We make household appliances and sell a floor dock that charges and empties a cleaning robot.
We now need the robot for it: one that vacuums, and mops with a vibrating cloth, in homes with mixed floors.

1. 300,000 robots a year. Works cost at most 90 US dollars each, tooling apart.
2. We run toolmaking, pressing, moulding, die casting, painting, board assembly and final assembly. Suppliers nearby offer machining, castings, extrusions, springs, textiles, rubber, motors, cells and optics.
3. The dock is fixed. Its cradle takes a round tail of 175 mm radius. Measured from the robot's centreline and the floor, its charging pins (20 V, 1 A) meet the tail 13 mm to each side, 41 mm up. Its suction mouth covers 89 to 116 mm to the robot's left, 30 to 65 mm up. Its infrared beacon is on the centreline, 50 mm up.
4. At most 110 mm high. It must turn round in a 400 mm gap, soft brushes aside.
5. At most 5 kg, empty.
6. A 14.8 V lithium pack and 45 W rated power, with 90 minutes at that power.
7. Travel at 0.25 m/s or more, on carpet too, and cross 20 mm door sills.
8. At least 7,000 Pa at the fan with its inlet shut, 300 ml of dirt and 150 ml of water.
9. It finds its way in the dark. It stops at stairs and when lifted, and feels contact at its front and both flanks. Furniture slightly too low for it must do no harm.
10. The owner empties the bin, fills the tank, clears hair from the main brush and takes the mop off for carpet, all without tools.
11. It must pass IEC 60335 for household appliances, including fire behaviour round the battery.

# The design

The dock settles more than it seems to. A tail of 175 mm radius and a 400 mm turning gap both point to a round body with its drive wheels near the middle. A square nose would bring the brush closer to corners, but its corners would sweep a wider circle. I take 353 mm over the bumper's lip and put the wheel axis 6 mm behind the centre. The nose then sweeps 2 × (176.5 + 6) = 365 mm. A side brush of 84 mm radius looks after the corners.

**Sharing out the plan**

The roller lies 37 mm ahead of the wheel axis, so it is dragged sideways little in turns. The battery goes in front of it and the water tank forms the tail, so each offsets the other in part. A caster carries the nose.

For 90 minutes at 45 W I need 68 Wh. Four 2.6 Ah cells in series hold 38 Wh and fall short. Eight, as 4S2P, hold 14.8 × 5.2 = 77 Wh in a block 133 by 37 by 37 mm. The main board lies above the bay.

To map in the dark I choose a laser scanner. A camera is flatter and cheaper, but it needs light. The lid lies at 80 mm and the scanner's turret ends at 96. Its cap slides back 2 mm against two springs and works a switch, so a low sofa pushes the cap and not the spinning head.

**Wheels, carpet and the sill**

With 0.2 kg of dirt and 0.18 kg of water, 4.2 kg becomes 4.58 kg, or 45 N. For carpet I allow a drag of 15% of that, 6.8 N. Each wheel is 70 mm across and rated for 0.15 N m, so the two push with 2 × 0.15 / 0.035 = 8.6 N.

Brushless hub motors would be quieter, but the 90 dollars decide for brushed motors and moulded gears. Three stages give 56/12 × 49/13 × 38/13 = 51:1. A stall torque of 16 mN m, with 0.9 efficiency per stage, becomes 0.6 N m at the axle. At 82 rpm the robot does 0.3 m/s, and the motor turns at 4,200 of its 5,600 rpm. At 0.6 N m the last mesh carries 0.6 / 0.0152 = 39 N. On the 13-tooth acetal pinion that is 39 / (4.8 × 0.8 × 0.3) = 34 MPa, or 48 at the bridge's limit of 1.2 A; acetal yields at about 65. The side brush uses the same motor without its encoder, and the same pinion and first two gears, so fifteen gears need only eight moulds.

Each wheel hangs on an arm with its motor on the pivot, so the leads hardly move. The arm drops 28°, which is 25 mm at the wheel. Its spring pulls 19 N at a lever of 24 mm, which gives 19 × 24 / 55 = 8.3 N at the tyre, and 5.6 N at full drop. I estimate that a wheel carries 11 N. The spring stays below that on purpose: the body then rests on the arms' stops and the mop keeps its height.

The bumper's foot is 21 mm up. A 20 mm sill slides under it, meets the belly's cone and lifts the body, while the wheels drop to stay down. The tyres are the hard part. A rigid wheel of 35 mm radius that meets a 20 mm step needs a friction of tan(acos(15/35)) = 2.1 to climb from rest, and no tyre gives that. The robot depends on a run-up, on its tread blocks, and on the belly carrying part of the weight.

**Dirt forward, water behind**

The roller carries three rubber blades and three bristle rows, each bent to a V. On a hard floor the blades clear it by 1.1 mm and the bristles touch. The unit floats on a hinge and rises about 5 mm on carpet. At 7.75:1 its motor turns it at 1,200 rpm. Two latches free the guard, and the roller tilts out by hand.

Air passes through the bin and its filters, then a low duct, to a blower behind the right wheel. Its 50 mm impeller at 42,000 rpm has a rim speed of 110 m/s. Of 1.2 × 110² = 14,500 Pa, a small blower should turn 55% into pressure, about 8,000 Pa.

The tank fills the tail, so the dock's suction has to pass through it. A dust channel runs down its left side, apart from the water, with a rubber flap at the outlet. The charging contacts sit on the tank too, and reach the board through an eight-pole connector rated 2 A. The price is one more air joint, and no charging while the tank is out.

For the mop I compare an unbalanced motor with a crank. The first loses stroke as the cloth drags more; an eccentric of 1.5 mm keeps its 3 mm, less some play. Two springs and the plate's weight press with an estimated 4 N. At a friction of 0.8 that takes 3.2 × 1.5 = 5 mN m, against the gear motor's 40. The plate pulls off downward for carpet. A pump feeds three drip outlets, and a check valve keeps the tank from siphoning.

**Shells at 300,000 a year**

A die-cast chassis would be stiffer, but aluminium has over twice the density of PC-ABS, and at 300,000 a year its dies would wear out sooner. Chassis and bottom cover enclose the battery, so they are PC-ABS of V0 grade; the other shells are plain PC-ABS. The chassis' floors are 3 mm thick and gear housings about 1.6, and tall walls have about 0.6° of draft or more. Gears are acetal against PA6 in every mesh. The bin is clear PC, so the owner sees the dirt. Flat air seals are die-cut foam.

The roller's core is sawn from ABS tube and drilled with 123 holes for studs and tufts. A moulded core would need slides all round. Drilling is slow unless it is done on the tufting machine.

**Feeling the room**

The bumper slides back 4 mm and swings 1° each way, so a knock on either flank reaches a switch. Six cliff sensors look down near the rim: two in front, two at the flanks and one behind each wheel, beside the mop. Without the rear pair the robot could only reverse over floor that it has just crossed, and that rule fails once someone has moved it. The left one sits between wheel box and speaker, the right one behind the exhaust's baffle and below its stream. They see an edge about 50 mm before the tyres reach it. Braked with 8.6 N, the full robot stops from 0.3 m/s in 0.3² × 4.58 / (2 × 8.6) = 0.024 m. A switch on each wheel box tells when the wheel hangs.

**Building and opening it**

Nearly everything drops into the chassis from above. Arms and roller unit lie in open saddles, and the wheel boxes cap them. Then come springs, brush drive, ducts, fan and board, with looms along the rim. The tank slides in from behind, and the deck, scanner and bumper follow. Battery, bottom cover and side brush go on from below, and bin and lid last. The battery is reached through six screws, once the side brush is pulled off. A wheel needs the deck off, which I accept for simpler arms.

**Check against the brief**

- Cost: not costed. Brushed motors, shared gears and moulded housings serve it. Quotes must show the sum before release.
- Dock: met for contacts (13 mm aside, 41 up) and receiver (50 up). The outlet's flap is as large as the mouth, 27 by 35 mm, and would catch on it; it must shrink towards its opening of 22 by 26.
- Height and gap: met, 96 mm of 110 and 365 mm of 400.
- Mass: met, 4.2 kg empty, of 5.
- 45 W: missed with everything at full load. Fan 30, roller 7.5, wheels 2.6, mop 2, scanner 1.5 and side brush 0.6 make 44 W before the pump, the brushed motors' losses and the boards' own use. So the controller reads the pack's current and voltage, and throttles the fan to keep the sum at 45 W.
- 90 minutes: 103 by nominal energy; to be tested with aged cells. Below 68 / 77 = 88% of their capacity they fall short, and larger ones are needed.
- Speed: met on hard floor, 0.3 m/s against 0.25; on carpet to be tested.
- Sill of 20 mm: missed from a crawl; with a run-up, to be tested. As 0.3 m/s is worth only 0.3² / (2 × 9.81) = 0.0046 m of lift, the tyres need lugs deep enough to hook over the sill's edge, cut into the rubber, as the wheel boxes clear it by only 0.8 mm. Their depth, and what they cost in noise, must be found by trials with bin and tank full. The edge lies √(35² − 15²) = 31.6 mm ahead of the axle, so the climb takes 0.35 N m at 11 N a wheel, but 0.71 if the two wheels carry all 45 N, and the motors stall at 0.6. Above 0.6 / 0.0316 = 19 N a wheel they need more torque or a lower gear, so the wheels' load must be worked out.
- Suction: 8,000 Pa by the blower's rating; to be tested. 7,000 Pa take about 30 × (7/8)^1.5 = 25 W, which the throttle must leave the fan.
- Dirt and water: met, about 330 ml in front of the filters for 300, and 180 ml for 150.
- Finding its way, stairs ahead and behind, lifting and contact: provided for, to be tested. In reverse, 24 mm of braking stand against 50 mm of warning. Ahead, the front pair leads the trailing caster by only 150 − 124 = 26 mm, so the robot must brake harder or slow to 0.25 m/s, which takes 17 mm.
- Low furniture: the cap yields 2 mm; a knock at full speed is to be tested. Braking takes 24 mm, so the cap hits its stops; its posts and screws must be sized for 0.3² × 4.58 / 2 = 0.21 J.
- Care without tools: met for bin, tank, roller and mop, by magnets, latches and snaps.
- IEC 60335: to be tested. The battery's foam pad has no fire grade yet and needs one.

One more spot needs care. Board screws over the battery would end 0.6 mm inside the bay's roof and 2 mm from the pack, and a longer one at a repair could pierce a cell. So the roof takes no screws. Two hold the board at its front edge; behind them it rests on three pads on the roof, and three stops under the deck keep it down.

The model below still has tyres with treads 1.4 mm deep in place of the lugs, and an outlet flap as large as the dock's mouth. Both hold up its release, because the brief asks for the sill and the dock.

design.py (build123d, millimetres) builds the pieces and their assembly, and ends with product, the parts list, where each made piece names the folder of its shop programs. Its other words: bodies: what moves as one, the first standing still; joins: how the copies of a body hold; joints: a tree, each at 0 in the pose drawn; stops: copies that meet at the end of a range; loops: pins that close a linkage; couples: gears, screws, belts and cables; rolls: how it runs on the floor; springs: their two ends; cables: drawn only; order: each copy with the way it comes from, and how far; show: about six seconds of the product at work; along: threaded on before the wire is fixed; bends: pressed aside as the other moves; limbs: a latch, tab or flap that bends as part of its piece; yearly: how many are made in a year; spec: the ratings, loads, sizes and flows of such a product; drives: what moves each axis; tools: tool points with their payload. Part 1 of 5:

FILE: design.py
"""Floor robot that vacuums and mops. The nose points to -y, the robot's left is +x; bearings are angles from the nose."""

from functools import cache
from math import acos, asin, atan2, cos, degrees, hypot, pi, radians, sin, sqrt, tan

from build123d import *


ADD, CUT, KEEP = Mode.ADD, Mode.SUBTRACT, Mode.INTERSECT
SIDES = (1, -1)  # left, right


def both(*spots):
    """Each spot on the left, then on the right."""
    return [(side * x, y) for x, y in spots for side in SIDES]


def step(start, length, angle):
    return start[0] + length * cos(radians(angle)), start[1] + length * sin(radians(angle))


def on_rim(radius, bearing):
    return step((0, 0), radius, bearing - 90)


# Mouldings
WALL, RING_WALL, THIN, CASE_WALL, RIB = 3, 2.5, 2, 1.6, 2.2
DRAFT, STEEP = 1, 0.6  # usual draft, and that of tall ribs
BOSS, PILOT, PILOT_DEPTH, CLEAR = 6, 2.3, 8.2, 3.2  # for ST2.9 screws
SMALL_BOSS, SMALL_PILOT, SMALL_CLEAR = 4.8, 1.75, 2.4  # for ST2.2 screws
SWITCH_BOSS, SWITCH_PILOT = 4.4, 1.55  # for the switches' 2 x 10 screws
FOAM_T, FOAM_GAP = 1.5, 1  # flat foam seals, free and squeezed
FAR = 200  # beyond the body

# Body
BODY_R, SKIRT_Z, LEAN, HEIGHT = 175, 21, 2.5, 96
LID_TOP, LID_EDGE, LID_FRONT_R, LID_ROUND = 80, 75.5, 163.5, 3.5
LID_WALL = 3.5
DECK_TOP, FRAME_R, SEAM_Z, STEP_Z, STEP_R = 75, 163.5, 50, 68, 158
DECK_UNDER = DECK_TOP - WALL
SHOULDER = [(165.5, 3), (180, 15.5)]  # where the rear wall turns in behind the bumper
BELLY_Z, KEEL_Z, BELLY_R, CONE_R, RIM_Z, RIM_R = 10, 12, 140, 165, 20.5, 172.2
BELLY_TOP, COVER_TOP, COVER_END = 13, 22.2, 28
FLOOR_Z = 25
FLOOR_TOP, REAR_FLOOR = FLOOR_Z + WALL, RIM_Z + WALL
TUNNEL_X, TUNNEL_Y, REAR_Y = 132.5, 52, 121
GRILLE, GRILLE_DEPTH = (122.7, 133.4), 4
SLOTS, SLOT_Z, SLOT_PITCH, SLOT_H, SLOT_Y = 9, 31.4, 4.3, 2.8, (94.6, 116)
VENTS, VENT_Y, VENT_PITCH, VENT_D = 10, 96, 1.8, 1.3
COVER_SCREWS, FLANK_SCREWS, COVER_SEAT = both((61.5, -127), (90, -64)), both((157.5, 11)), 14
DECK_SCREWS, TOWER_Z = both((88, -126), (156, 38)) + [(45, 102), (-84, 40)], 37
MAGNETS, MAGNET_SEAT = both((105, -85), (112, 90)), 6.2
LID_PEGS, LID_PEG_D = both((128, 66)), 4
LABEL, KEEL_LABEL, SEAM = (-52.5, 52.5, -102, -66), (-80, 80, 27, 40), (0.6, 0.4)  # seams: width, depth

# Ribs, each as (place, from, to): those that run along y, then those that run along x
KEEL_RIBS = [(76, -130, -104), (96, -130, -72), (110, -130, -70), (124, -130, -70), (52, -140, -104), (-54, -140, -104)], [(-78, 81, 140), (-89, 81, 140), (-100, 81, 140), (-116, 22, 100), (-130, -54, -26)]
NOSE_RIBS = [(76, -115, -104), (96, -140, -70), (110, -130, -70), (124, -120, -70), (52, -138, -105)], [(-78, 81, 150), (-89, 81, 150), (-100, 81, 150), (-115, 21, 130), (-127, 26, 64), (-130, -62, -26)]
TAIL_RIBS = [(104, 44.6, 112), (146, 29, 47.5), (-94, 26, 51), (-74.5, 26, 51)], [(57, 95, 143), (104, 93, 125), (31.5, -103, -68)]
DECK_RIBS = [(x, -56, 22) for x in (-80, -69, -58)] + [(x, -2.5, 22) for x in range(-36, 31, 11)], [(y, -82, -48.5) for y in range(-54, -20, 11)] + [(-10, -82, -56)] + [(y, -82, 32) for y in (9, 20)]
SHORT_DECK_RIBS = [(x, -45, 22) for x in (62, 73, 84)], [(y, 60, 86) for y in range(-43, 21, 9)]
RIB_TOP, DECK_RIB_Z, SHORT_RIB_Z, TUB_WALL = 43, 52, 60, (167.4, 169.9, 96, 114, 66)  # the wall: radii, bearings, top

# Bumper
LIP_R, LIP_TOP, LIP_IN, BUMPER_WALL, BUMPER_TRAVEL = 176.5, 27, 174.5, 3, 4
SHELF_R, SHELF_Z = 162.5, 74.8
LIP_HEEL = [(-13, SKIRT_Z), (-4.5, SKIRT_Z + 2.7), (1, SKIRT_Z + 2.7), (1, SKIRT_Z - 1), (-13, SKIRT_Z - 1)]  # the lip rises at both ends
STRIP_Z, STRIP_TOP, STRIP_IN, STRIP_SCREW_R, STRIP_BOSS_TOP = 22.5, 24.5, 166.5, 171.5, 31
STRIP_SCREWS, STRIP_SPLIT = (10, 37, 63.5, 84), (39, 42)
STOP_PEGS, BUFFERS = both(on_rim(157, 30)), both(on_rim(162, 18), on_rim(162, 21.5))
FLANK_BUFFERS, BUMPER_SWAY, BUMPER_YAW = (74, 88), 3, 1  # bearings; sideways travel; degrees that a hit on the flank turns it
PANE, FRONT_PANE, SIDE_PANE, SIDE_PANE_AT = 1.2, (136, 32.5, 73, 6), (46, 46, 64, 3), 72.5  # width, foot, head, corner
LEAF_Z, LEAF_H, LEAF_T, LEAF_ROOT, LEAF_SCREW_X, NOSE_Y = 36.5, 10, 0.25, 19, 13, -164
SWITCH, SWITCH_HOLES, SWITCH_REACH = (12.8, 6.5, 5.8), both((3.25, 0)), 7  # D2F-size micro switch
BUMP_SWITCH_R, BUMP_SWITCH_AT, BUMP_SWITCH_Z = 160.5, 28, FLOOR_TOP + 2

# Sensors
CLIFFS, CLIFF_WINDOW, CLIFF_BODY = [(157, 17), (157, -17), (156.5, 80), (156.5, -80)], (29, 9.5), (24, 6)
REAR_CLIFFS, REAR_CLIFF_POCKET, REAR_CLIFF_TUB = [(159, 111), (159, -113)], (27, 8), (31, 12)  # clear of the speaker on the left and of the baffle on the right
CARPET, CARPET_D = (-40, -115), 12
WALL_EYE_AT, EYE_Y, EYE_Z, EYE_SCREWS = 77, -158, 46, both((14, -148))
SPEAKER, SPEAKER_D, SPEAKER_Z = (126, 80), 28, 29

# Scanner, turret and buttons
TURRET, TURRET_R, TURRET_HOLE_R, TURRET_SLIT = (0, -65), 39.5, 44, (79, 87)
TURRET_POSTS, POST_W, SCANNER_R = (50, 180, 310), 4, 33
WELL, WELL_Z = (-47, 47, -110, -4), 65
TURRET_SCREWS, SCANNER_SCREWS = both((40, -103), (40, -11)), both((27, -88), (27, -42))
SCANNER_Z, SCANNER_MOTOR, BELT_Z, HEAD_PULLEY, MOTOR_PULLEY = 66, (0, -23), 71, 24, 5
TURRET_TRAVEL, TURRET_SWITCH, TURRET_SHOULDER = 2, (38.5, -64), (3.4, 1.6)  # the cap yields to low furniture
TURRET_GIVE, TURRET_FEET = 1.8, both((18.5, -25))  # keep the cap off the turning scanner at a knock
TURRET_SPRING, TURRET_SPRINGS, TURRET_FIN_Z = (5, 0.4, 13, 17), both((41.5, -50)), 66  # outer, wire, fitted, free
PLUG_WINDOW = (-34, -12, -109, -94.5)  # in the well's floor, over the sockets of scanner, turret switch and keys
BUTTON_Y, BUTTON_PITCH, BUTTON_D, BUTTON_TRAVEL, BUTTON_PLAY = -135, 17.2, 14.5, 0.3, 0.3
BUTTONS = [(k * BUTTON_PITCH, BUTTON_Y) for k in (-1, 0, 1)]
KEY_BOARD, KEY_BOARD_Z, KEY_SOCKET, KEY_SCREWS = (-36, 36, -143, -114), 64, (-30.5, -122.5), both((31, BUTTON_Y))

# Battery and main board
PACK, PACK_Y, PACK_Z, PACK_ROOF = (133, 37, 37), -84, 11.85, 50.3  # 4S2P of 18650 cells
LEAD_ROOM, PACK_PLUG, PACK_PLUG_SIZE, PACK_PAD = 12.6, (75, -75), (8, 14, 17), (70, 18, 2)
PCB, BOARD_Z, BOARD_HOLE, BOARD_EDGE = 1.6, 55.8, 2.5, [(24, -39), (24, -62), (33, -71), (72, -71), (72, -128), (46, -146)]
BOARD_POSTS, BOARD_PADS = both((34, -140)), both((45, -76)) + [(0, -98)]  # screwed in front; over the pack it only rests, under stops on the deck
MAIN_SWITCH, MAIN_SWITCH_SIZE, MAIN_SWITCH_TRAVEL = (-65, -80), (6.7, 12.7, 6.4), 2.2  # on the main board, under the lid
MAIN_SWITCH_PINS, MAIN_SWITCH_HOLE = [(0, k * 4.7) for k in (-1, 0, 1)], 1.6

# Gears as (module, teeth); pinions are shifted out and wheels in by SHIFT
SHIFT, BACKLASH = 0.3, 0.08
PINION, FIRST, FIRST_PINION, SECOND, SECOND_PINION = (0.5, 12), (0.5, 56), (0.6, 13), (0.6, 49), (0.8, 13)
AXLE_GEAR, BRUSH_GEAR = (0.8, 38), (0.8, 26)
ROLLER_PINION, CLUSTER, CLUSTER_PINION, ROLLER_GEAR = (0.6, 16), (0.6, 56), (0.8, 14), (0.8, 31)


def centres(a, b):
    return a[0] * (a[1] + b[1]) / 2


# Wheel module. In the arm, x runs from the pivot to the axle and z outboard from the motor's face
WHEEL_X, WHEEL_Y, WHEEL_R, TYRE_W, HUB_R = 116.5, 6, 35, 21, 27
TREADS, TREAD_DEPTH, TYRE_POCKETS = 20, 1.4, 40
FIRST_AT = centres(PINION, FIRST)
SECOND_AT = FIRST_AT + centres(FIRST_PINION, SECOND)
ARM = SECOND_AT + centres(SECOND_PINION, AXLE_GEAR)
ARM_X, PIVOT_Z, ARM_SWING = 128, 44, 28
ARM_SLOPE = degrees(asin((PIVOT_Z - WHEEL_R) / ARM))
PIVOT_Y = WHEEL_Y - ARM * cos(radians(ARM_SLOPE))
ARM_CIRCLES, ARM_SPLIT, ARM_INSIDE = [(0, 0, 12.3), (FIRST_AT, 0, 17), (ARM, 0, 18.5), (FIRST_AT, 0, 17)], 9, 14.7
ARM_SCREWS = [(2, -16.4), (46, -21), (46, 21)]
FIRST_Z, SECOND_Z, OUTPUT_Z, OUTPUT_TOP = 2.3, 5.6, 9.5, 14.3
MOTOR_D, MOTOR_L, MOTOR_HOLES = 32, 19.5, [(0, 8.5), (0, -8.5)]  # 500-size motor
JOURNAL_D, TRUNNION_D, AXLE_BEARING_Z, HUB_SEAT, HEX = 35.4, 9, -9.5, -18, 6.4
LUG_R, LUG_LEAN, LUG_ROOT, LUG_TIP, LUG_FACES, PEG_D = 25, 15, 6, 3.2, (-1.4, 2.6), 4
LUG = step((PIVOT_Y, PIVOT_Z), LUG_R, 90 + LUG_LEAN)
SPRING_X, SPRING_FITTED, SPRING_FREE, SPRING_D, SPRING_WIRE = 134.3, 78, 52, 6.5, 0.9  # both lengths lie between the pegs in its hooks
BOX_ROOM = [(103.5, -68.7), (130, -68.7), (145, -63), (145, 28), (129, 28), (129, 44), (103.5, 44)]
BOX_ROOF, BOX_WALL, BOX_SCREWS, DROP_SWITCH = 63.2, 1.5, [(96, -63.5), (152.5, -5), (137, 36)], (122.5, -34.7)
BOX_TOP, BOX_SEAT, BOX_EARS = BOX_ROOF + BOX_WALL, PIVOT_Z + 3, [(104, -67), (145, -5), (130, 29)]
WHEEL_OPENING = (103.5, 145, -43)

# Caster
CASTER, CASTER_WELL_R, CASTER_TRAIL, CASTER_R, CASTER_W = (0, -133), 24.5, 9, 13.5, 20
FORK_R, FORK_TOP, CASTER_ROOF, SOCKET_TOP, STEM_D, STEM_Z = 23.3, 28.5, 35, 46, 4, 28.5

# Side brush
BRUSH, BRUSH_R, BRUSH_ANGLE, BRUSH_DOME_R, BRUSH_WIDEST, BRUSH_ARM_R, DISH_R, DISH_Z = (-121, -90), 84, 167, 14.5, 11.5, 37, 43, 17
BRUSH_LINE = [(0, 12), (12, 12), (24, 11), (BRUSH_ARM_R, 7.2), (57, 3.1), (BRUSH_R, 1.1)]  # middle of arm and tuft
BRUSH_TRAIN = (-5, -30, 110)  # directions from shaft to shaft, ending at the motor
BRUSH_SECOND = step(BRUSH, centres(SECOND_PINION, BRUSH_GEAR), BRUSH_TRAIN[0])
BRUSH_FIRST = step(BRUSH_SECOND, centres(FIRST_PINION, SECOND), BRUSH_TRAIN[1])
BRUSH_MOTOR = step(BRUSH_FIRST, FIRST_AT, BRUSH_TRAIN[2])
BRUSH_MOTOR_TURN, BRUSH_SCREWS = 10, [(-109.5, -114.5), (-77, -78), (-134, -77)]
BRUSH_FACE = FLOOR_TOP + CASE_WALL + ARM_INSIDE
BUSH_Z, BRUSH_SHAFT_D, BRUSH_SQUARE, BRUSH_TOP, FELT_T = 18, 8, 5.4, 16, 3
BRUSH_NOTCH, BRUSH_FOOT = (14, 15.7, 0.45), 9  # notches in the square for the hub's fingers: foot, head, depth

# Roller unit. In the gear case, x runs from the roller to the motor and z outboard
ROLLER_X, ROLLER_Y, ROLLER_Z, ROLLER_R, CORE_D, CORE_L, TWIST, ROWS = -5.8, -31, 20, 19, 20, 162, 90, 3
ROLLER_OPENING, HOUSING_X, HOUSING_END = (-98.5, 99.3, -57, 24), (-95.5, 84), 21
STUDS, STUD_D, TUFTS, TUFT_D = range(-70, 71, 10), 2.8, [6 * k - 75 for k in range(26)], 2.4  # places along the core
ROLLER_TILT = 9  # the roller swings down so far about its drive end to come out
CHAMBER_R, CHAMBER_Z, HOUSING_DECK = 20.3, 22.5, 15
FLOAT_Y, FLOAT, FLOAT_PIN, REST_X, REST_Z = 18, (-1, 6), 6, (-65, 53), FLOOR_TOP + 1.25
NECK_W, NECK_Z, NECK_END, NECK_GAP = 64, (28, 45), 0, ROLLER_Y + CHAMBER_R + THIN + 0.45
GUARD_Z, MOUTH, GUARD_HOOKS, GUARD_LIP = 5, (-89, 77.5, -48.5, -14), (-91, 79.5), (0.2, 7.5)
GUARD_NOSE = (-55.2, 12.3)  # the ramp starts inside the belly even when the unit hangs, so a sill slides under it
GUARD_LINE, SKID, SKID_W = [GUARD_NOSE, (MOUTH[2], 7.9), (-41, GUARD_Z), (16, GUARD_Z), (HOUSING_END, 8.5)], 0.4, 4.6
LATCH_OFFSET, LATCH_Y, LATCH_L, LATCH_W, LATCH_TRAVEL, LATCH_Z = 50.5, 6.5, 41, 13, 5, 6
CASE_SLOPE, CASE_DEPTH, CASE_SCREWS, SQUARE = 27, 11.4, [(18, 23.5), (41, -18)], 7
CLUSTER_AT = centres(CLUSTER_PINION, ROLLER_GEAR)
ROLLER_MOTOR_AT = CLUSTER_AT + centres(ROLLER_PINION, CLUSTER)
ROLLER_MOTOR_HOLES = [(0, 8), (0, -8)]  # 385-size motor

# Bin and air path
BIN, BIN_TOP, BIN_WALL = (-66.3, 93.3, 27.6, 94), 73, 2.2  # 410 ml, of which the filters take 75
BIN_RIM, DUCT_FLANGE, DUCT_FOOT = BIN_TOP - FOAM_GAP, BIN[2] - 1, REAR_FLOOR + FOAM_GAP
BIN_MIDDLE, BIN_GUIDES = (sum(BIN[:2]) / 2, sum(BIN[2:]) / 2), (-55, 45, 82)
BIN_LEDGE, BIN_HOOK_W, BIN_EAR, BIN_CATCH_Z = (1.2, 18), 14, (3, 22), 60  # ledge and ear: reach and width
BIN_KEY, BIN_KEY_Z = (BIN[1] - 1, BIN[1] + 2.6, 36, 38), 44  # a rib at one end lets the bin in one way only
BIN_WELL, BIN_WELL_DEPTH, BIN_HANDLE = (BIN_MIDDLE[0], 54), 16, (18, 38, 2.2)
FILTER_X, FILTER_Z, FILTER_Y = (-52, 30), (31, 65), (75.75, 77.35, 79.35, 89.35)
PORT_X, PORT_Z, DUCT_Y, DUST_DUCT_Y, GASKET_T, GASKET_W = (63, 87), (30, 58), 95.75, 95.95, 3, 3
FAN, FAN_R, FAN_Z, FAN_DUCT_TOP = (-101, 82), 30, 39.6, 37.5
FAN_SCREWS, PLENUM_SCREW, PLENUM_X = [step(FAN, 34.5, angle) for angle in (160, 305)], (41.5, 113), (-68, 36)
BAFFLE, BAFFLE_TOP, MUFFLER_SIZE = (-162, -133, 44.3, 47.1), 64, (20, 24, 4)  # turns the exhaust away from the wheel and back to the grille

# Tank and mop
TANK_Y, TANK_Z, TANK_SEAM, TANK_TOP, TANK_WALL, TONGUE_Y = 123, 13.5, 28, 69, 2.2, 55
TANK_FLOOR = TANK_Z + TANK_WALL
TANK_GUIDES, TANK_GUIDE_W, TANK_GUIDE_TOP = (90, -90), 1.6, RIM_Z - 0.2  # ribs on the tongue
OUTLET = (89, 116, 30, 65)
OUTLET_AT = 180 - degrees(asin(sum(OUTLET[:2]) / 2 / BODY_R))
TANK_LATCH_W, TANK_LATCH_Z = 80, 60
TANK_HINGE, TANK_HINGE_D, TANK_LATCH_SWING, POCKET_Y = (153, 66), 3.6, 11, 151
TANK_LATCH_POSTS, TANK_LATCH_HANG, HOOK_Y = both((30, 157.4)), 67.85, 165
POCKET_Z = step(step(TANK_HINGE, TANK_HINGE[1] - TANK_LATCH_Z, -90 - TANK_LATCH_SWING), 173.3 - TANK_HINGE[0], -TANK_LATCH_SWING)[1]  # where the latch's foot lands
TANK_LUGS, PLUG_AT, PLUG_SIZE, PLUG_FLANGE_T, FILLER = (110, -110), (51, 60), (14, 6), 1.15, (-72, 140)
PLUG_SEAT, GROMMET, GROMMET_HOLE = [size + 0.2 for size in PLUG_SIZE], (-5, TANK_Y + 1.05, 18.4), 3.8
REAR_EYE, REAR_EYE_SIZE, WELD_STEP = (0, 50), (18, 5), (1, 1.5)
CONTACT_X, CONTACT_Z, CONTACT_Y, CONTACT_SIZE = 13, 41, 173.1, (14, 10, 9)
CONTACTS, CONTACT_T, CONTACT_LEG, CONTACT_R, CONTACT_HOLE = both((CONTACT_X, CONTACT_Z)), 0.5, 6, 0.5, 2
CRANK, THROW, PUMP, PUMP_D, PUMP_Z = (30, 139), 1.5, (51, 145), 13, 21
CRANK_BEARING, CRANK_BEARING_Z = (10, 19, 5), 8  # 6800, sealed
HATCH, HATCH_SCREWS = (16.4, 60, 125.8, 155), [(43.3, 128), (19.2, 150.3), (57.3, 134.5)]
DRIPS, HOSE_X, VALVE = [(k * 70, 74) for k in (1, 0, -1)], (PUMP[0] - 3.2, PUMP[0] + 3.2), (PUMP[0] + 3.2, 110)
MOP_X, MOP_Y, MOP_R, CLOTH_Y, CLOTH_T, PLATE_Z, PLATE_T = 130, 52, 169, 61, 2, 2, 2.8
MOP_POSTS, HEM_X, MOP_LIP_X = both((120, 89), (40, 106)), 118, 101
TAPES, TAPE_SIZE, HEM_TAPE = both((65, 124)) + [(0, 150)], (70, 20), (-115, 115, 53, 63)
CARRIER_Z, CARRIER_T, MOP_FLOAT = 9.6, 1.8, (-1.5, 1)  # the plate rises and hangs so far on its springs
MOP_PILOTS, MOP_HOOKS, MOP_SPRING = both((78, 103)), both((100, 96)), (5.6, 0.4, 6.8, 13.5)  # outer, wire, fitted, free
MOP_HEEL, MOP_HEEL_TOP = (0, 148), TANK_Z + MOP_FLOAT[0] - 0.1  # on a sill the tail stands on this post, and the plate stays off the eccentric
LIP_ROOM = (-106, 106, 37, TUNNEL_Y + 3)  # over the plate's front lip


# Sketches and features

def rect(x0, x1, y0, y1, r=0):
    with BuildSketch() as sketch:
        with Locations(((x0 + x1) / 2, (y0 + y1) / 2)):
            Rectangle(abs(x1 - x0), abs(y1 - y0))
        if r:
            fillet(sketch.vertices(), r)
    return sketch.sketch


def pad(at, length, width, r=0, turn=0):
    return Pos(*at) * Rot(0, 0, turn) * rect(-length / 2, length / 2, -width / 2, width / 2, r)


def outline(points, r=0, grow=0):
    """A polygon, moved out by grow, with rounded corners."""
    turn = sum(a[0] * b[1] - a[1] * b[0] for a, b in zip(points, [*points[1:], points[0]]))
    with BuildSketch() as sketch:
        Polygon(*(points if turn > 0 else points[::-1]), align=None)
        if grow:
            offset(amount=grow, kind=Kind.INTERSECTION)
        if r:
            fillet(sketch.vertices(), r)
    return sketch.sketch


def mirrored(points):
    """The left half of an outline, and its mirror image."""
    return [*points, *[(-x, y) for x, y in points[::-1]]]


def discs(d, *spots):
    with BuildSketch() as sketch:
        with Locations(*(spots or [(0, 0)])):
            Circle(d / 2)
    return sketch.sketch


def belt(circles, grow=0):
    """The outline of a belt round circles (x, y, r), taken anticlockwise."""
    circles = [(x, y, r + grow) for x, y, r in circles]
    pairs = list(zip(circles, [*circles[1:], circles[0]]))
    normals = [degrees(atan2(b[1] - a[1], b[0] - a[0]) - acos((a[2] - b[2]) / hypot(b[0] - a[0], b[1] - a[1]))) for a, b in pairs]
    with BuildSketch() as sketch:
        with BuildLine():
            for k, (a, b) in enumerate(pairs):
                CenterArc(a[:2], a[2], normals[k - 1], (normals[k] - normals[k - 1]) % 360)
                Line(step(a, a[2], normals[k]), step(b, b[2], normals[k]))
        make_face()
    return sketch.sketch


def sector(inner, outer, first, last):
    """Part of a ring, between two bearings."""
    with BuildSketch() as sketch:
        with BuildLine():
            Line(on_rim(inner, first), on_rim(outer, first))
            CenterArc((0, 0), outer, first - 90, last - first)
            Line(on_rim(outer, last), on_rim(inner, last))
            CenterArc((0, 0), inner, last - 90, first - last)
        make_face()
    return sketch.sketch


def regular(flats, corners):
    with BuildSketch() as sketch:
        RegularPolygon(flats / 2, corners, major_radius=False, rotation=180 / corners)
    return sketch.sketch


def teeth(gear, shift):
    """Involute teeth of 20 degrees; the first points along x."""
    m, z = gear
    pitch, alpha = m * z / 2, radians(20)
    base, tip, root = pitch * cos(alpha), pitch + m * (1 + shift), pitch - m * (1.25 - shift)
    start = max(base, root)

    def half(r):
        roll = acos(min(base / r, 1))
        return degrees((pi / 2 + 2 * shift * tan(alpha) - BACKLASH) / z + tan(alpha) - alpha - tan(roll) + roll)

    flank = [(r, half(r)) for r in (start, start + 0.4 * (tip - start), tip)]
    with BuildSketch() as sketch:
        with BuildLine():
            edges = []
            for k in range(z):
                at = lambda r, angle: step((0, 0), r, k * 360 / z + angle)
                rise, fall = [at(r, -a) for r, a in flank], [at(r, a) for r, a in flank[::-1]]
                edges += [Edge.make_three_point_arc(*rise), Edge.make_line(rise[2], fall[0]), Edge.make_three_point_arc(*fall)]
                gap = [fall[2], at(root, half(start)), at(root, 360 / z - half(start)), at(start, 360 / z - half(start))]
                edges += [Edge.make_line(a, b) for a, b in zip(gap, gap[1:]) if hypot(a[0] - b[0], a[1] - b[1]) > 1e-6]
            add(Wire(edges))
        make_face()
    return sketch.sketch


def prism(sketches, z0, z1, taper=0, mode=ADD, plane=Plane.XY):
    """Extrudes from z0 to z1 along the plane's normal; with a taper it narrows on the way."""
    way = plane.z_dir * (1 if z1 > z0 else -1)
    neutral, solids = Plane(plane.origin + plane.z_dir * z0, z_dir=way), []
    for sketch in sketches if isinstance(sketches, list) else [sketches]:
        for face in (plane.offset(z0) * sketch).faces():
            solid = Solid.extrude(face, way * abs(z1 - z0))
            walls = [wall for wall in solid.faces() if abs(wall.normal_at().dot(way)) < 1e-6]
            solids.append(solid.draft(walls, neutral, taper) if taper else solid)
    add(solids, mode=mode)


def turned(section, spots=((0, 0),), mode=ADD):
    """Revolves a section, or its corners (r, z), about the upright through each spot."""
    with BuildPart() as tool:
        revolve(Plane.XZ * (outline(section) if isinstance(section, list) else section), Axis.Z)
    add([Pos(*spot) * tool.part for spot in spots], mode=mode)


def holes(d, spots, z0, z1, plane=Plane.XY):
    prism(discs(d, *spots), z0, z1, mode=CUT, plane=plane)


def pilots(d, spots, mouth, floor):
    """Cored holes for tapping screws."""
    prism(discs(d + 0.06, *spots), mouth, floor, STEEP, CUT)


def bosses(spots, z0, z1, d=BOSS, pilot=PILOT, floor=None):
    """Screw bosses that rise from z0 to z1, cored by a short, straight pin down to their floor, with a lead-in."""
    way = 1 if z1 > z0 else -1
    floor = z1 - way * min(PILOT_DEPTH, abs(z1 - z0)) if floor is None else floor
    turned([(0, z0), (d / 2 + abs(z1 - z0) * tan(radians(STEEP)), z0), (d / 2, z1), (0, z1)], spots)
    turned([(0, floor), (pilot / 2, floor), (pilot / 2, z1 - 0.4 * way), (pilot / 2 + 0.3, z1), (0, z1)], spots, CUT)


def ribs(lines, z0, z1):
    lengthwise, crosswise = lines
    prism([rect(x - RIB / 2, x + RIB / 2, *span) for x, *span in lengthwise] + [rect(*span, y - RIB / 2, y + RIB / 2) for y, *span in crosswise], z0, z1, STEEP)


def skin(z, inset=0):
    """Radius of the body's leaning side wall."""
    return BODY_R - inset - (z - SKIRT_Z) * tan(radians(LEAN))


def drum(z0, z1, inset=0):
    return [(0, z0), (skin(z0, inset), z0), (skin(z1, inset), z1), (0, z1)]


def facing(bearing):
    """An upright plane through the body's axis whose normal points along that bearing."""
    return Plane((0, 0, 0), x_dir=(*step((0, 0), 1, bearing), 0), z_dir=(*on_rim(1, bearing), 0))


def across(sketch, y0, y1, taper=0, mode=ADD):
    """Extrudes an (x, z) sketch from y0 to y1."""
    prism(sketch, -y0, -y1, taper, mode, Plane.XZ)


def sideways(sketch, x0, x1, taper=0, mode=ADD):
    """Extrudes a (y, z) sketch from x0 to x1."""
    prism(sketch, x0, x1, taper, mode, Plane.YZ)


def band(line, up, down=0):
    """The strip that follows a line of (u, z) points."""
    return outline([(u, z - down) for u, z in line] + [(u, z + up) for u, z in line[::-1]])


# Shell

BELLY_SLOPE = (RIM_Z - BELLY_Z) / (CONE_R - BELLY_R)
KEEL_R = BELLY_R + (KEEL_Z - BELLY_Z) / BELLY_SLOPE
PAN_EDGE = [(0, KEEL_Z), (KEEL_R, KEEL_Z), (CONE_R, RIM_Z)]
PAN_FRONT = [(BOX_ROOM[0][0] + 4, ROLLER_OPENING[3]), (BOX_ROOM[0][0] + 4, COVER_END), (FAR, COVER_END)]
BELLY = [(0, BELLY_Z), (BELLY_R, BELLY_Z), (CONE_R, RIM_Z)]
COVER_INSIDE = [(0, BELLY_TOP), (BELLY_R - 0.5, BELLY_TOP), (CONE_R - 2, COVER_TOP)]
TUNNEL = (-TUNNEL_X, TUNNEL_X, TUNNEL_Y, FAR, 6)
PACK_END = PACK[0] / 2 + 1.2
PACK_BAY = (-PACK_END, PACK_END + LEAD_ROOM, PACK_Y - PACK[1] / 2 - 0.8, PACK_Y + PACK[1] / 2 + 0.8)


def grown(box, by):
    x0, x1, y0, y1 = box[:4]
    return x0 - by, x1 + by, y0 - by, y1 + by


def handed(points, side):
    return [(side * x, y) for x, y in points]


def facet(side, z, grow=0):
    """The flat that is let into the flank for a grille, at height z."""
    a, b = on_rim(skin(z) - GRILLE_DEPTH, GRILLE[0]), on_rim(skin(z), GRILLE[1])
    end = (b[0] + (b[0] - a[0]) / 10, b[1] + (b[1] - a[1]) / 10)
    return outline(handed([a, end, (FAR, end[1]), (FAR, a[1])], side), grow=grow)


def pane_outline(pane, grow=0):
    width, foot, head, corner = pane
    return rect(*grown((-width / 2, width / 2, foot, head), grow), corner + grow)


def cliff_pads(size, r, out=0, spots=CLIFFS):
    return [pad(on_rim(radius + out, bearing), *size, r, bearing) for radius, bearing in spots]


def bump_switch_at(side):
    """A bumper switch lies on two bosses with its lever outward; the right one lies on its other face."""
    place = Pos(*on_rim(BUMP_SWITCH_R, side * BUMP_SWITCH_AT), BUMP_SWITCH_Z + SWITCH[2] / 2) * Rot(0, 0, side * BUMP_SWITCH_AT)
    return place * Rot(0, 0 if side > 0 else 180, 0)


def switch_screws(switch_at):
    """Where the screws of a pair of switches lie in plan."""
    return [tuple((switch_at(side) * Pos(*spot)).position)[:2] for side in SIDES for spot in SWITCH_HOLES]


BUMP_SWITCH_SCREWS = switch_screws(bump_switch_at)


def bin_ends(reach, width, start=-1):
    """A pad at each end of the bin, from start to reach outside its wall."""
    return [rect(x + way * start, x + way * reach, BIN_MIDDLE[1] - width / 2, BIN_MIDDLE[1] + width / 2) for x, way in zip(BIN, (-1, 1))]


def rear_windows():
    """Openings in the chassis' rear wall for the dust duct, the tank's socket and its lugs."""
    return [rect(*grown((*PORT_X, *PORT_Z), 1.5), 3.5), pad(PLUG_AT, *PLUG_SEAT), *[pad((x, TANK_SEAM + 2.5), 12.6, 5.4) for x in TANK_LUGS]]


@cache
def make_saddles():
    """Room for the left arm's journal and trunnion, and for the roller unit's pin."""
    inner, outer = BOX_ROOM[0][0], BOX_ROOM[2][0]
    with BuildPart() as part:
        sideways([discs(JOURNAL_D + 0.4, (PIVOT_Y, PIVOT_Z)), discs(FLOAT_PIN + 0.4, (FLOAT_Y, PIVOT_Z))], inner - 2.1, inner + 1.5)
        sideways(discs(TRUNNION_D + 0.4, (PIVOT_Y, PIVOT_Z)), outer - 2, outer + 4)
    return part.part


@cache
def make_pan():
    """The outside of the chassis' rear pan, with the tunnel for the tank's tongue."""
    with BuildPart() as part:
        turned(PAN_EDGE + [(RIM_R, RIM_Z), (RIM_R, REAR_FLOOR), (FRAME_R, REAR_FLOOR), (FRAME_R, FLOOR_Z), (0, FLOOR_Z)])
        prism(outline(mirrored(PAN_FRONT + [(FAR, FAR)])), FLOOR_Z, 0, DRAFT, KEEP)
        prism(rect(*TUNNEL), KEEL_Z - 1, RIM_Z, DRAFT, CUT)
    return part.part

@cache
def make_chassis():
    rear_wall, frame_in = REAR_Y - 2.6, FRAME_R - RING_WALL
    box_rooms = [handed(BOX_ROOM, side) for side in SIDES]
    with BuildPart() as part:
        # Front floor with the wall behind the bumper
        turned([(0, FLOOR_Z), (FRAME_R, FLOOR_Z), (FRAME_R - 0.25, SEAM_Z), (frame_in + 0.25, SEAM_Z), (frame_in, FLOOR_TOP), (0, FLOOR_TOP)])
        prism(rect(-FAR, FAR, 4.5, FAR), SEAM_Z, FLOOR_TOP, DRAFT, CUT)
        prism([sector(frame_in - 1, FAR, *span) for span in ((24, 35), (-35, -24), (-72, -41))], SEAM_Z, FLOOR_TOP, DRAFT, CUT)
        prism(sector(frame_in - 1, FAR, 58, 72), SEAM_Z, 36, DRAFT, CUT)
        prism([pad(on_rim(FRAME_R, side * WALL_EYE_AT), 14, 10, turn=side * WALL_EYE_AT) for side in SIDES], SEAM_Z - 3, SEAM_Z, mode=CUT)
        prism(rect(-LEAF_ROOT, LEAF_ROOT, NOSE_Y - 1, NOSE_Y + 4.7), FLOOR_Z, LEAF_Z + LEAF_H / 2 + 0.5, STEEP)
        prism(rect(-30, 30, -FAR, NOSE_Y), FLOOR_Z, SEAM_Z, mode=CUT)
        prism(rect(-31, 31, -FAR, EYE_Y + 4), SEAM_Z, EYE_Z, DRAFT, CUT)

        # Rear pan, hollowed round the tunnel and the wheel wells
        add(make_pan())
        with BuildPart(mode=CUT):
            turned([(0, KEEL_Z + WALL), (KEEL_R - 0.5, KEEL_Z + WALL), (CONE_R - 0.5, REAR_FLOOR), (FAR, REAR_FLOOR), (FAR, 30), (0, 30)])
            prism(outline(mirrored(PAN_FRONT + [(FAR, FAR)]), grow=-WALL), FLOOR_TOP, 0, DRAFT, KEEP)
            prism(rect(*grown(TUNNEL, WALL), 8.5), KEEL_Z - 1, REAR_FLOOR, DRAFT, CUT)
        with BuildPart():
            prism([outline(room, 4, 2.5) for room in box_rooms], KEEL_Z, PIVOT_Z, DRAFT)
            with BuildPart(mode=KEEP):
                prism(rect(-FAR, FAR, -FAR, FAR), FLOOR_Z, SEAM_Z)
                add(make_pan())
        prism([pad((side * 102.5, PIVOT_Y), 2.2, 26) for side in SIDES], FLOOR_Z, FLOOR_Z - 2.5)

        prism(rect(*grown(LIP_ROOM, WALL)[:3], TUNNEL_Y - 1), KEEL_Z + WALL, KEEL_Z + 2 * WALL, DRAFT)

        # Bin bay and rear wall
        with BuildPart():
            prism(rect(BIN[0] - 2.8, BIN[1] + 2.8, ROLLER_OPENING[3], BIN[3] + 1), FLOOR_Z, DECK_UNDER - 0.2, STEEP)
            prism([rect(x0, x1, ROLLER_OPENING[3] + 1, BIN[3] + 1) for x0, x1 in ((BIN[0] - 3.1, BIN[0] + 0.1), (BIN[1] - 0.1, BIN[1] + 3.1))], KEEL_Z + 1, FLOOR_Z + 0.1, STEEP)
        prism(rect(BIN[0] - 0.6, BIN[1] + 0.6, BIN[2] - 1.4, BIN[3] + 4), DECK_UNDER, REAR_FLOOR, STEEP, CUT)
        prism(rect(*TUNNEL), KEEL_Z - 1, RIM_Z, DRAFT, CUT)
        prism(rect(*LIP_ROOM), KEEL_Z - 1, KEEL_Z + WALL, DRAFT, CUT)
        prism(rect(*KEEL_LABEL), KEEL_Z, KEEL_Z + 0.3, mode=CUT)
        prism([rect(x - 1.4, x + 1.4, BIN[2] - 2.4, BIN[2] + 0.45) for x in BIN_GUIDES], KEEL_Z + WALL, BIN_RIM - 3, STEEP)  # hold the bin against its gaskets
        prism(bin_ends(5, BIN_EAR[1]), DECK_UNDER, BIN_CATCH_Z - 4, STEEP, CUT)
        prism(rect(*grown(BIN_KEY, 0.8)), DECK_UNDER, BIN_KEY_Z - 1, STEEP, CUT)
        prism(pad((ROLLER_X, ROLLER_OPENING[3] + 2), NECK_W + 6, 10), DECK_UNDER, FLOOR_Z + 0.5, STEEP, CUT)
        prism(rect(-118.5, 118.5, rear_wall, REAR_Y + 2), RIM_Z, DECK_UNDER - 0.2, STEEP)
        prism(rect(-FAR, FAR, REAR_Y, FAR), 0, DECK_TOP, mode=CUT)
        prism([facet(side, REAR_FLOOR, RING_WALL + 0.4) for side in SIDES], RIM_Z - 1, REAR_FLOOR + 0.01, mode=CUT)
        across(rear_windows(), rear_wall - 1, REAR_Y, mode=CUT)

        # Ribs under and on the front floor
        keel = BELLY_TOP + 0.3
        with BuildPart():
            ribs(KEEL_RIBS, FLOOR_Z, keel)
            turned([(0, keel), (BELLY_R - 1, keel), (BELLY_R + 2, FLOOR_Z), (0, FLOOR_Z)], mode=KEEP)
        with BuildPart():
            prism([rect(*grown(PACK_BAY, WALL), 4), discs(2 * (CASTER_WELL_R + WALL), CASTER)], FLOOR_Z, keel, DRAFT)
            turned([(0, keel), (BELLY_R - 1, keel), (CONE_R - 2, COVER_TOP + 0.5), (CONE_R - 2, FLOOR_Z), (0, FLOOR_Z)], mode=KEEP)
        prism([rect(*PACK_BAY, 1.5), discs(2 * CASTER_WELL_R, CASTER)], FLOOR_Z, keel, -DRAFT, CUT)
        with BuildPart():
            ribs(NOSE_RIBS, FLOOR_TOP, RIB_TOP)
            prism(discs(2 * frame_in + 2), FLOOR_TOP, RIB_TOP, DRAFT, KEEP)

        # Battery bay and caster well
        prism(rect(*grown(PACK_BAY, WALL), 4), FLOOR_Z, PACK_ROOF + WALL, DRAFT)
        prism(rect(*PACK_BAY, 1.5), FLOOR_Z, PACK_ROOF, DRAFT, CUT)
        prism([rect(PACK_END - 0.5, PACK_END + 2, y - way, y + 6 * way) for y, way in zip(PACK_BAY[2:], SIDES)], PACK_ROOF, keel + 2, STEEP)  # keep the pack off its plug
        turned([(0, FLOOR_Z), (CASTER_WELL_R + WALL, FLOOR_Z), (CASTER_WELL_R + WALL - 0.2, CASTER_ROOF + WALL), (4.6, CASTER_ROOF + WALL), (4.4, SOCKET_TOP), (0, SOCKET_TOP)], [CASTER])
        turned([(0, FLOOR_Z), (CASTER_WELL_R, FLOOR_Z), (CASTER_WELL_R - 0.2, CASTER_ROOF), (2.5, CASTER_ROOF), (2.1, CASTER_ROOF + 0.4), (2.1, SOCKET_TOP), (0, SOCKET_TOP)], [CASTER], CUT)

        # Openings for wheels, roller, brush shaft and sensors, and the saddles of the arms and the roller unit
        with BuildPart(mode=CUT):
            prism([outline(room, 2) for room in box_rooms], PIVOT_Z, 0, DRAFT)
            prism([rect(*ROLLER_OPENING), *cliff_pads(CLIFF_BODY, 1), discs(CARPET_D + 0.2, CARPET), discs(13, BRUSH)], FLOOR_Z, FLOOR_TOP)
            for side in SIDES:
                add([Pos(-side * shift) * (make_saddles() if side > 0 else make_saddles().mirror(Plane.YZ)) for shift in (0, 1)])
            prism(pad(PACK_PLUG, PACK_PLUG_SIZE[0] + 0.2, PACK_PLUG_SIZE[1] + 0.2), PACK_ROOF, PACK_ROOF + WALL)
            across(discs(SMALL_PILOT, *both((LEAF_SCREW_X, LEAF_Z))), NOSE_Y, NOSE_Y + 5)

        # Bosses, posts and pegs
        front, rear = [s for s in DECK_SCREWS if s[1] < 0], [s for s in DECK_SCREWS if s[1] > 0]
        with BuildPart():
            ribs(TAIL_RIBS, KEEL_Z, RIB_TOP - 3)
            prism(rect(*BAFFLE), KEEL_Z, BAFFLE_TOP, STEEP)
            prism(cliff_pads(REAR_CLIFF_TUB, 2, spots=REAR_CLIFFS), KEEL_Z, FLOOR_TOP, STEEP)
            r, top = SPEAKER_D / 2, SPEAKER_Z + 3
            turned([(r - 1.3, KEEL_Z), (r + 1.8, KEEL_Z), (r + 1.4, top), (r + 0.15, top), (r + 0.1, SPEAKER_Z), (r - 1, SPEAKER_Z)], [SPEAKER])
            for spots, top in ((rear, TOWER_Z), (both(BOX_SCREWS[2]), PIVOT_Z), ([*FAN_SCREWS, PLENUM_SCREW], FAN_DUCT_TOP - THIN)):
                bosses(spots, KEEL_Z, top)
            with BuildPart(mode=KEEP):
                turned([(0, KEEL_Z + WALL), (KEEL_R - 0.5, KEEL_Z + WALL), (CONE_R - 0.5, REAR_FLOOR), (FAR, REAR_FLOOR), (FAR, SEAM_Z), (0, SEAM_Z)])
                prism(rect(*grown(TUNNEL, WALL), 8.5), KEEL_Z - 1, REAR_FLOOR, DRAFT, CUT)
        with BuildPart():
            inner, outer, first, last, top = TUB_WALL
            prism([sector(inner, outer, first, last), sector(inner, outer, -last, -first)], REAR_FLOOR, top, STEEP)
            bosses(front, FLOOR_TOP, TOWER_Z)
            bosses(both(*BOX_SCREWS[:2]), FLOOR_TOP, PIVOT_Z)
            bosses(BRUSH_SCREWS, FLOOR_TOP, BRUSH_FACE - CASE_WALL - THIN)
            bosses(COVER_SCREWS, FLOOR_Z, COVER_SEAT + THIN)
            prism(discs(BOSS, *FLANK_SCREWS), FLOOR_TOP, FLOOR_Z + PILOT_DEPTH, STEEP)
            bosses(EYE_SCREWS, CASTER_ROOF + WALL, EYE_Z)
            prism(discs(BOSS, *BOARD_PADS), PACK_ROOF + WALL, BOARD_Z, STEEP)
            bosses(BOARD_POSTS, FLOOR_TOP, BOARD_Z, 7, SMALL_PILOT)
            prism(discs(4, *STOP_PEGS), FLOOR_Z, STRIP_Z)
            with BuildPart():  # the bumper's inner stops
                prism([rect(x - 1.4, x + 1.4, -FAR, y) for x, y in BUFFERS], FLOOR_Z, LEAF_Z, STEEP)
                turned(drum(FLOOR_Z, LEAF_Z, BUMPER_WALL), [(0, BUMPER_TRAVEL)], KEEP)
            with BuildPart():  # its stops on the flanks, which it meets before the wall sensors
                prism([pad(on_rim(FRAME_R + 3, side * bearing), 2.8, 9, turn=side * bearing) for bearing in FLANK_BUFFERS for side in SIDES], FLOOR_Z, LEAF_Z, STEEP)
                turned(drum(FLOOR_Z, LEAF_Z, BUMPER_WALL + BUMPER_SWAY), mode=KEEP)
        with BuildPart(mode=CUT):
            prism(discs(PILOT, *FLANK_SCREWS), FLOOR_Z, FLOOR_Z + PILOT_DEPTH)
            prism(cliff_pads(REAR_CLIFF_POCKET, 1.5, spots=REAR_CLIFFS), KEEL_Z - 1, FLOOR_Z, DRAFT)  # the rear cliff sensors look out through the belly
            prism(cliff_pads(CLIFF_BODY, 1, spots=REAR_CLIFFS), FLOOR_Z, FLOOR_TOP)
            prism(discs(4.6, *BOARD_POSTS), FLOOR_Z, BOARD_Z - 6, STEEP)
        bosses(BUMP_SWITCH_SCREWS, FLOOR_TOP, BUMP_SWITCH_Z, SWITCH_BOSS, SWITCH_PILOT, FLOOR_Z)
    return part.part


def dish(lift=0):
    """The hollow that the side brush turns in."""
    with BuildSketch() as sketch:
        with BuildLine():
            Polyline((DISH_R + lift / 2, BELLY_Z + lift), (DISH_R + lift / 2, 0), (0, 0), (0, DISH_Z + lift), (BRUSH_DOME_R, DISH_Z + lift))
            TangentArc((BRUSH_DOME_R, DISH_Z + lift), (DISH_R + lift / 2, BELLY_Z + lift), tangent=(1, 0))
        make_face()
    return sketch.sketch


@cache
def make_bottom_cover():
    outside = BELLY + [(RIM_R, RIM_Z), (RIM_R, FLOOR_Z), (0, FLOOR_Z)]
    x0, x1, y0 = WHEEL_OPENING
    with BuildPart() as part:
        turned(BELLY + [(RIM_R, RIM_Z), (RIM_R, COVER_TOP), *COVER_INSIDE[::-1]])
        with BuildPart():
            turned(dish(BELLY_TOP - BELLY_Z), [BRUSH])
            prism(discs(10, *COVER_SCREWS), BELLY_Z, COVER_SEAT + THIN, 2)
            prism(discs(10, *FLANK_SCREWS), BELLY_Z, FLOOR_Z, 2)
            prism(discs(CARPET_D + 6, CARPET), BELLY_Z, COVER_SEAT + THIN, 10)
            turned(outside, mode=KEEP)
        turned(dish(), [BRUSH], CUT)
        prism(discs(6.4, *COVER_SCREWS), BELLY_Z, COVER_SEAT, 2, CUT)
        prism(discs(6.8, *FLANK_SCREWS), BELLY_Z, FLOOR_Z - THIN, 2, CUT)
        holes(CLEAR, COVER_SCREWS + FLANK_SCREWS, BELLY_Z, FLOOR_Z)
        prism(discs(CARPET_D + 2, CARPET), BELLY_Z, COVER_SEAT + THIN, 15, CUT)
        prism(rect(*LABEL, 2), BELLY_Z, BELLY_Z + 0.3, mode=CUT)
        prism([rect(side * 95, side * (x0 + 1), y0 - SEAM[0], y0) for side in SIDES], BELLY_Z, BELLY_Z + SEAM[1], mode=CUT)
        prism(pad((0, PACK_Y), 2 * PACK_END, PACK[1] - 8, 1.5), BELLY_TOP, PACK_Z, mode=CUT)  # the pack's bed
        prism([discs(2 * CASTER_WELL_R, CASTER), discs(14, BRUSH), *cliff_pads(CLIFF_WINDOW, 2, 0.5)], BELLY_Z, FLOOR_Z, DRAFT, CUT)
        prism([rect(*ROLLER_OPENING[:3], FAR), rect(x0, x1, y0, FAR), rect(-x0, -x1, y0, FAR)], BELLY_Z, FLOOR_Z, STEEP, CUT)
        prism(outline(mirrored([(x, y - 0.5) for x, y in PAN_FRONT] + [(FAR, FAR)])), BELLY_Z, FLOOR_Z, STEEP, CUT)
        prism(sector(CONE_R, FAR, -95, 95), 0, FLOOR_Z, mode=CUT)
    return part.part


TURRET_FOOT, TURRET_SEAT = DECK_TOP - THIN, DECK_TOP - 0.6
TURRET_SWITCH_SCREWS = [(TURRET_SWITCH[0] + x, TURRET_SWITCH[1]) for x, _ in SWITCH_HOLES]


def rear_plan(grow=0):
    return outline(mirrored(SHOULDER + [(SHOULDER[1][0], FAR)]), grow=grow)


@cache
def make_deck_room():
    """The hollow under the deck."""
    inside, step_in = FRAME_R - RING_WALL, STEP_R - WALL
    with BuildPart() as part:
        turned(drum(SKIRT_Z - 1, DECK_UNDER, RING_WALL))
        prism(rear_plan(-RING_WALL), SKIRT_Z - 1, DECK_TOP, DRAFT, KEEP)
        prism([facet(side, DECK_TOP, RING_WALL) for side in SIDES], DECK_TOP, 0, LEAN, CUT)
        turned([(0, SKIRT_Z - 1), (SHOULDER[0][0] + 0.3, SKIRT_Z - 1), (SHOULDER[0][0], SEAM_Z), (inside, SEAM_Z), (inside - 0.3, STEP_Z - WALL), (step_in, STEP_Z - WALL), (step_in - 0.1, DECK_UNDER), (0, DECK_UNDER)])
    return part.part


@cache
def make_deck_skin():
    with BuildPart() as part:
        turned(drum(SKIRT_Z, DECK_TOP))
        prism(rear_plan(), SKIRT_Z, DECK_TOP, DRAFT, KEEP)
        prism([facet(side, DECK_TOP) for side in SIDES], DECK_TOP, 0, LEAN, CUT)
        turned([(0, SEAM_Z), (FRAME_R, SEAM_Z), (FRAME_R - 0.3, STEP_Z), (STEP_R, STEP_Z), (STEP_R - 0.2, DECK_TOP), (0, DECK_TOP)])
    return part.part


@cache
def make_deck():
    rows = [SLOT_Z + k * SLOT_PITCH for k in range(SLOTS)]
    with BuildPart() as part:
        add(make_deck_skin())
        add(make_deck_room(), mode=CUT)

        # Room for the tank and its latch, and notches for the sensors
        prism(rect(-FAR, FAR, TANK_Y - 1, FAR), SKIRT_Z - 1, TANK_TOP + 0.5, STEEP, CUT)
        prism(pad((0, BODY_R), TANK_LATCH_W + 1, 30), TANK_TOP, DECK_UNDER, mode=CUT)
        sideways(outline([(HOOK_Y + 0.1, DECK_UNDER), (HOOK_Y + 0.85, TANK_TOP + 1.2), (HOOK_Y + 2.1, TANK_TOP + 1.2), (HOOK_Y + 4.3, DECK_UNDER)]), -12, 12)  # the latch's catch, with a lead-in
        prism(rect(-31, 31, -FAR, EYE_Y + 4), SEAM_Z, EYE_Z + 17, DRAFT, CUT)
        prism([pad(on_rim(FRAME_R, side * WALL_EYE_AT), 14, 10, turn=side * WALL_EYE_AT) for side in SIDES], SEAM_Z, SEAM_Z + 3, mode=CUT)

        prism([pad(spot, 33, 20, 3) for spot in both((WHEEL_X, WHEEL_Y), (ARM_X, PIVOT_Y), DROP_SWITCH)], DECK_UNDER, DECK_UNDER + 0.6, mode=CUT)  # over the wheels, the arms' lugs and their switches

        # Ribs, and the scanner well with the roller unit's upper stops beneath it
        prism(rect(*grown(WELL, WALL), 8 + WALL), DECK_TOP, WELL_Z - THIN, DRAFT)
        ribs(DECK_RIBS, DECK_UNDER, DECK_RIB_Z)
        ribs(SHORT_DECK_RIBS, DECK_UNDER, SHORT_RIB_Z)
        prism(rect(*WELL, 8), DECK_TOP, WELL_Z, DRAFT, CUT)
        bosses(TURRET_SCREWS, WELL_Z, TURRET_FOOT, SMALL_BOSS, SMALL_PILOT)
        for x, y in TURRET_SPRINGS:  # a trough for each of the cap's springs
            end = y + TURRET_SPRING[2]
            prism(rect(x - 4.1, x + 4.1, y + TURRET_TRAVEL + 1, end + 1.5), WELL_Z, WELL_Z + 6, STEEP)
            prism(rect(x - 2.65, x + 2.65, y, end), WELL_Z + 6, WELL_Z, STEEP, CUT)
        prism(discs(SWITCH_BOSS, *TURRET_SWITCH_SCREWS), WELL_Z - THIN, WELL_Z - 4.8, STEEP)
        holes(SWITCH_PILOT, TURRET_SWITCH_SCREWS, WELL_Z, WELL_Z - 4.8)
        prism(discs(SMALL_BOSS, *SCANNER_SCREWS), WELL_Z - THIN, SCANNER_Z - 4.5, DRAFT)
        bosses(SCANNER_SCREWS, WELL_Z, SCANNER_Z, SMALL_BOSS, SMALL_PILOT, SCANNER_Z - 4.5)
        prism([discs(27, SCANNER_MOTOR), rect(*PLUG_WINDOW, 4)], WELL_Z - THIN, WELL_Z, mode=CUT)
        prism([pad((x, ROLLER_Y - 2), 8, 1.8) for x in (-44, 44)], WELL_Z - THIN, CHAMBER_Z + CHAMBER_R + THIN + 5.1, DRAFT)
        prism([pad(spot, 6, 1.8) for spot in BOARD_PADS], WELL_Z - THIN, BOARD_Z + PCB + 0.2, DRAFT)  # keep the main board on its pads

        # Bin opening, buttons, screw towers and magnet seats
        prism([rect(*grown(BIN, 0.6), 4.6), *bin_ends(BIN_EAR[0] + 0.6, BIN_EAR[1] + 1.2), discs(BUTTON_D + 0.5, *BUTTONS)], DECK_UNDER, DECK_TOP, mode=CUT)
        prism([rect(*grown(BIN_KEY, 0.6)), discs(LID_PEG_D + 0.5, *LID_PEGS), pad(MAIN_SWITCH, 9, 18, 3)], DECK_UNDER, DECK_TOP, mode=CUT)
        bosses(KEY_SCREWS, DECK_UNDER, KEY_BOARD_Z + PCB, SMALL_BOSS, SMALL_PILOT)
        prism(discs(11, *DECK_SCREWS), DECK_TOP, TOWER_Z, STEEP)
        prism(discs(7.4, *DECK_SCREWS), DECK_TOP, TOWER_Z + THIN, STEEP, CUT)
        holes(CLEAR, DECK_SCREWS, TOWER_Z, TOWER_Z + THIN)
        prism(discs(9, *MAGNETS), DECK_UNDER, DECK_UNDER - 1.5)
        holes(MAGNET_SEAT, MAGNETS, DECK_TOP - 2, DECK_TOP)

        # Grilles: slots in the facet, pierced by rows of vents
        with BuildPart(mode=CUT):
            sideways([rect(*SLOT_Y, z - SLOT_H / 2, z + SLOT_H / 2) for z in rows], -FAR, FAR)
            prism([facet(side, DECK_TOP, 1) for side in SIDES], DECK_TOP, 0, LEAN, KEEP)
        for side in SIDES:
            sideways(discs(VENT_D, *[(VENT_Y + k * VENT_PITCH, z) for k in range(VENTS) for z in rows]), side * 110, side * FAR, mode=CUT)
    return part.part


@cache
def make_lid():
    with BuildSketch() as plan:
        Circle(skin(DECK_TOP))
        add(rear_plan(-0.9), mode=KEEP)
        Circle(LID_FRONT_R)
        corners = [v for v in plan.vertices() if SHOULDER[0][1] < v.Y < SHOULDER[1][1]]
        fillet([v for v in corners if abs(v.X) > 168], 7)
    under = LID_TOP - LID_WALL
    with BuildPart() as part:
        prism(plan.sketch, LID_EDGE, LID_TOP)
        fillet(part.faces().sort_by(Axis.Z)[-1].edges(), LID_ROUND)
        with BuildPart(mode=CUT):
            prism(discs(2 * (skin(DECK_TOP) - 2.8)), LID_EDGE, under)
            prism(rear_plan(-3.7), LID_EDGE, under, mode=KEEP)
            prism(discs(2 * (LID_FRONT_R - 2.8)), LID_EDGE, under)
        prism(discs(2 * TURRET_HOLE_R, TURRET), LID_EDGE, LID_TOP, mode=CUT)
        chamfer(part.faces().sort_by(Axis.Z)[-1].inner_wires()[0].edges(), 0.6)
        prism(pad((0, BUTTON_Y), 2 * BUTTON_PITCH + 19.5, 19.5, 9.7), LID_TOP - 0.6, LID_TOP, mode=CUT)
        holes(BUTTON_D + 0.8, BUTTONS, LID_EDGE, LID_TOP)
        prism(discs(9, *MAGNETS), under, DECK_TOP)
        holes(MAGNET_SEAT, MAGNETS, DECK_TOP, DECK_TOP + 2)
        d = LID_PEG_D
        turned([(0, under), (d / 2 + 0.05, under), (d / 2, DECK_UNDER + 0.8), (d / 2 - 0.8, DECK_UNDER), (0, DECK_UNDER)], LID_PEGS)  # locate it in the deck
    return part.part


TURRET_CONE = [(0, TURRET_FOOT), (TURRET_R + 0.2, TURRET_FOOT), (TURRET_R - 0.2, HEIGHT - 1.2), (TURRET_R - 2, HEIGHT), (0, HEIGHT)]


@cache
def make_turret_cap():
    with BuildPart() as part:
        turned(TURRET_CONE)
        prism(discs(2 * TURRET_R - 7.5), TURRET_FOOT, TURRET_SLIT[1] + 1, DRAFT, CUT)
        with BuildPart(mode=CUT):
            prism(discs(2 * TURRET_R - 8.4), TURRET_SLIT[1], HEIGHT - WALL, DRAFT)
        with BuildPart(mode=CUT):
            prism(discs(2 * TURRET_R + 10), TURRET_FOOT, TURRET_SLIT[1])
            for bearing in TURRET_POSTS:
                with BuildSketch() as post:
                    add(outline(mirrored([(POST_W / 2 - 0.2, TURRET_FOOT), (POST_W / 2, TURRET_SLIT[1]), (POST_W, TURRET_SLIT[1]), (POST_W, HEIGHT)])))
                    fillet([v for v in post.vertices() if abs(abs(v.X) - POST_W / 2) < 0.01], 1.8)
                prism(post.sketch, 20, 50, mode=CUT, plane=facing(bearing))
        with BuildPart():
            prism(Pos(0, -TURRET[1]) * rect(*grown(WELL, -0.4)[:3], WELL[3] - 0.4 - TURRET_TRAVEL - 0.4, 7.6), TURRET_FOOT, DECK_TOP)
            prism(discs(2 * TURRET_R + 4.4), DECK_TOP, TURRET_SLIT[0], DRAFT)
            turned(TURRET_CONE, mode=CUT)
        prism(discs(2 * SCANNER_R, (0, -TURRET_TRAVEL - TURRET_GIVE)), TURRET_FOOT, HEIGHT - WALL, DRAFT, CUT)  # room before the head, between the front posts
        prism([pad((x, y - TURRET[1]), 1.6, 6) for x, y in TURRET_FEET], TURRET_FOOT, WELL_Z + 0.1, STEEP)  # feet prop the rear post on the well's floor, clear of the pulley
        fins = [rect(x - 2.2, x + 2.2, y - 1.6, y) for x, y in TURRET_SPRINGS] + [pad((TURRET_SWITCH[0] + 5.5, TURRET_SWITCH[1] - 8.6), 3.6, 1.6)]
        prism([Pos(0, -TURRET[1]) * fin for fin in fins], TURRET_FOOT, TURRET_FIN_Z, STEEP)  # for the springs and the switch's lever
        slots, d = [(x, y - TURRET[1] - TURRET_TRAVEL / 2) for x, y in TURRET_SCREWS], TURRET_SHOULDER[0]  # it slides on four shoulder screws
        prism([pad(spot, d + 0.4, d + TURRET_TRAVEL, d / 2) for spot in slots], TURRET_FOOT, DECK_TOP, mode=CUT)
        prism([pad(spot, 6.4, 6.4 + TURRET_TRAVEL, 3.1) for spot in slots], TURRET_SEAT, DECK_TOP, mode=CUT)
    return part.part


def make_turret_spring():
    return make_coil(*TURRET_SPRING[:3])


BUTTON_FOOT, BUTTON_FLANGE = KEY_BOARD_Z + PCB + 4.3, 1.3  # stands on a 6 x 6 x 4.3 tact switch


@cache
def make_button():
    r, top, under = BUTTON_D / 2, LID_TOP + 0.3 - BUTTON_FOOT, DECK_UNDER - BUTTON_PLAY - BUTTON_FOOT
    with BuildPart() as part:
        turned([(0, 0), (1.2, 0), (1.35, top - 1.8), (r - 1.7, top - 1.8), (r - 1.5, under - BUTTON_FLANGE), (r + 1, under - BUTTON_FLANGE), (r + 1, under), (r + 0.05, under), (r - 0.05, top), (0, top)])
        fillet(part.faces().sort_by(Axis.Z)[-1].edges(), 0.6)
    return part.part


SHELF_UNDER = [(skin(71.5, BUMPER_WALL), 71.5), (SHELF_R, 73)]
SIDE_SEAT = (-73.9, -29.1)  # ends of a side window's seat, seen from the side
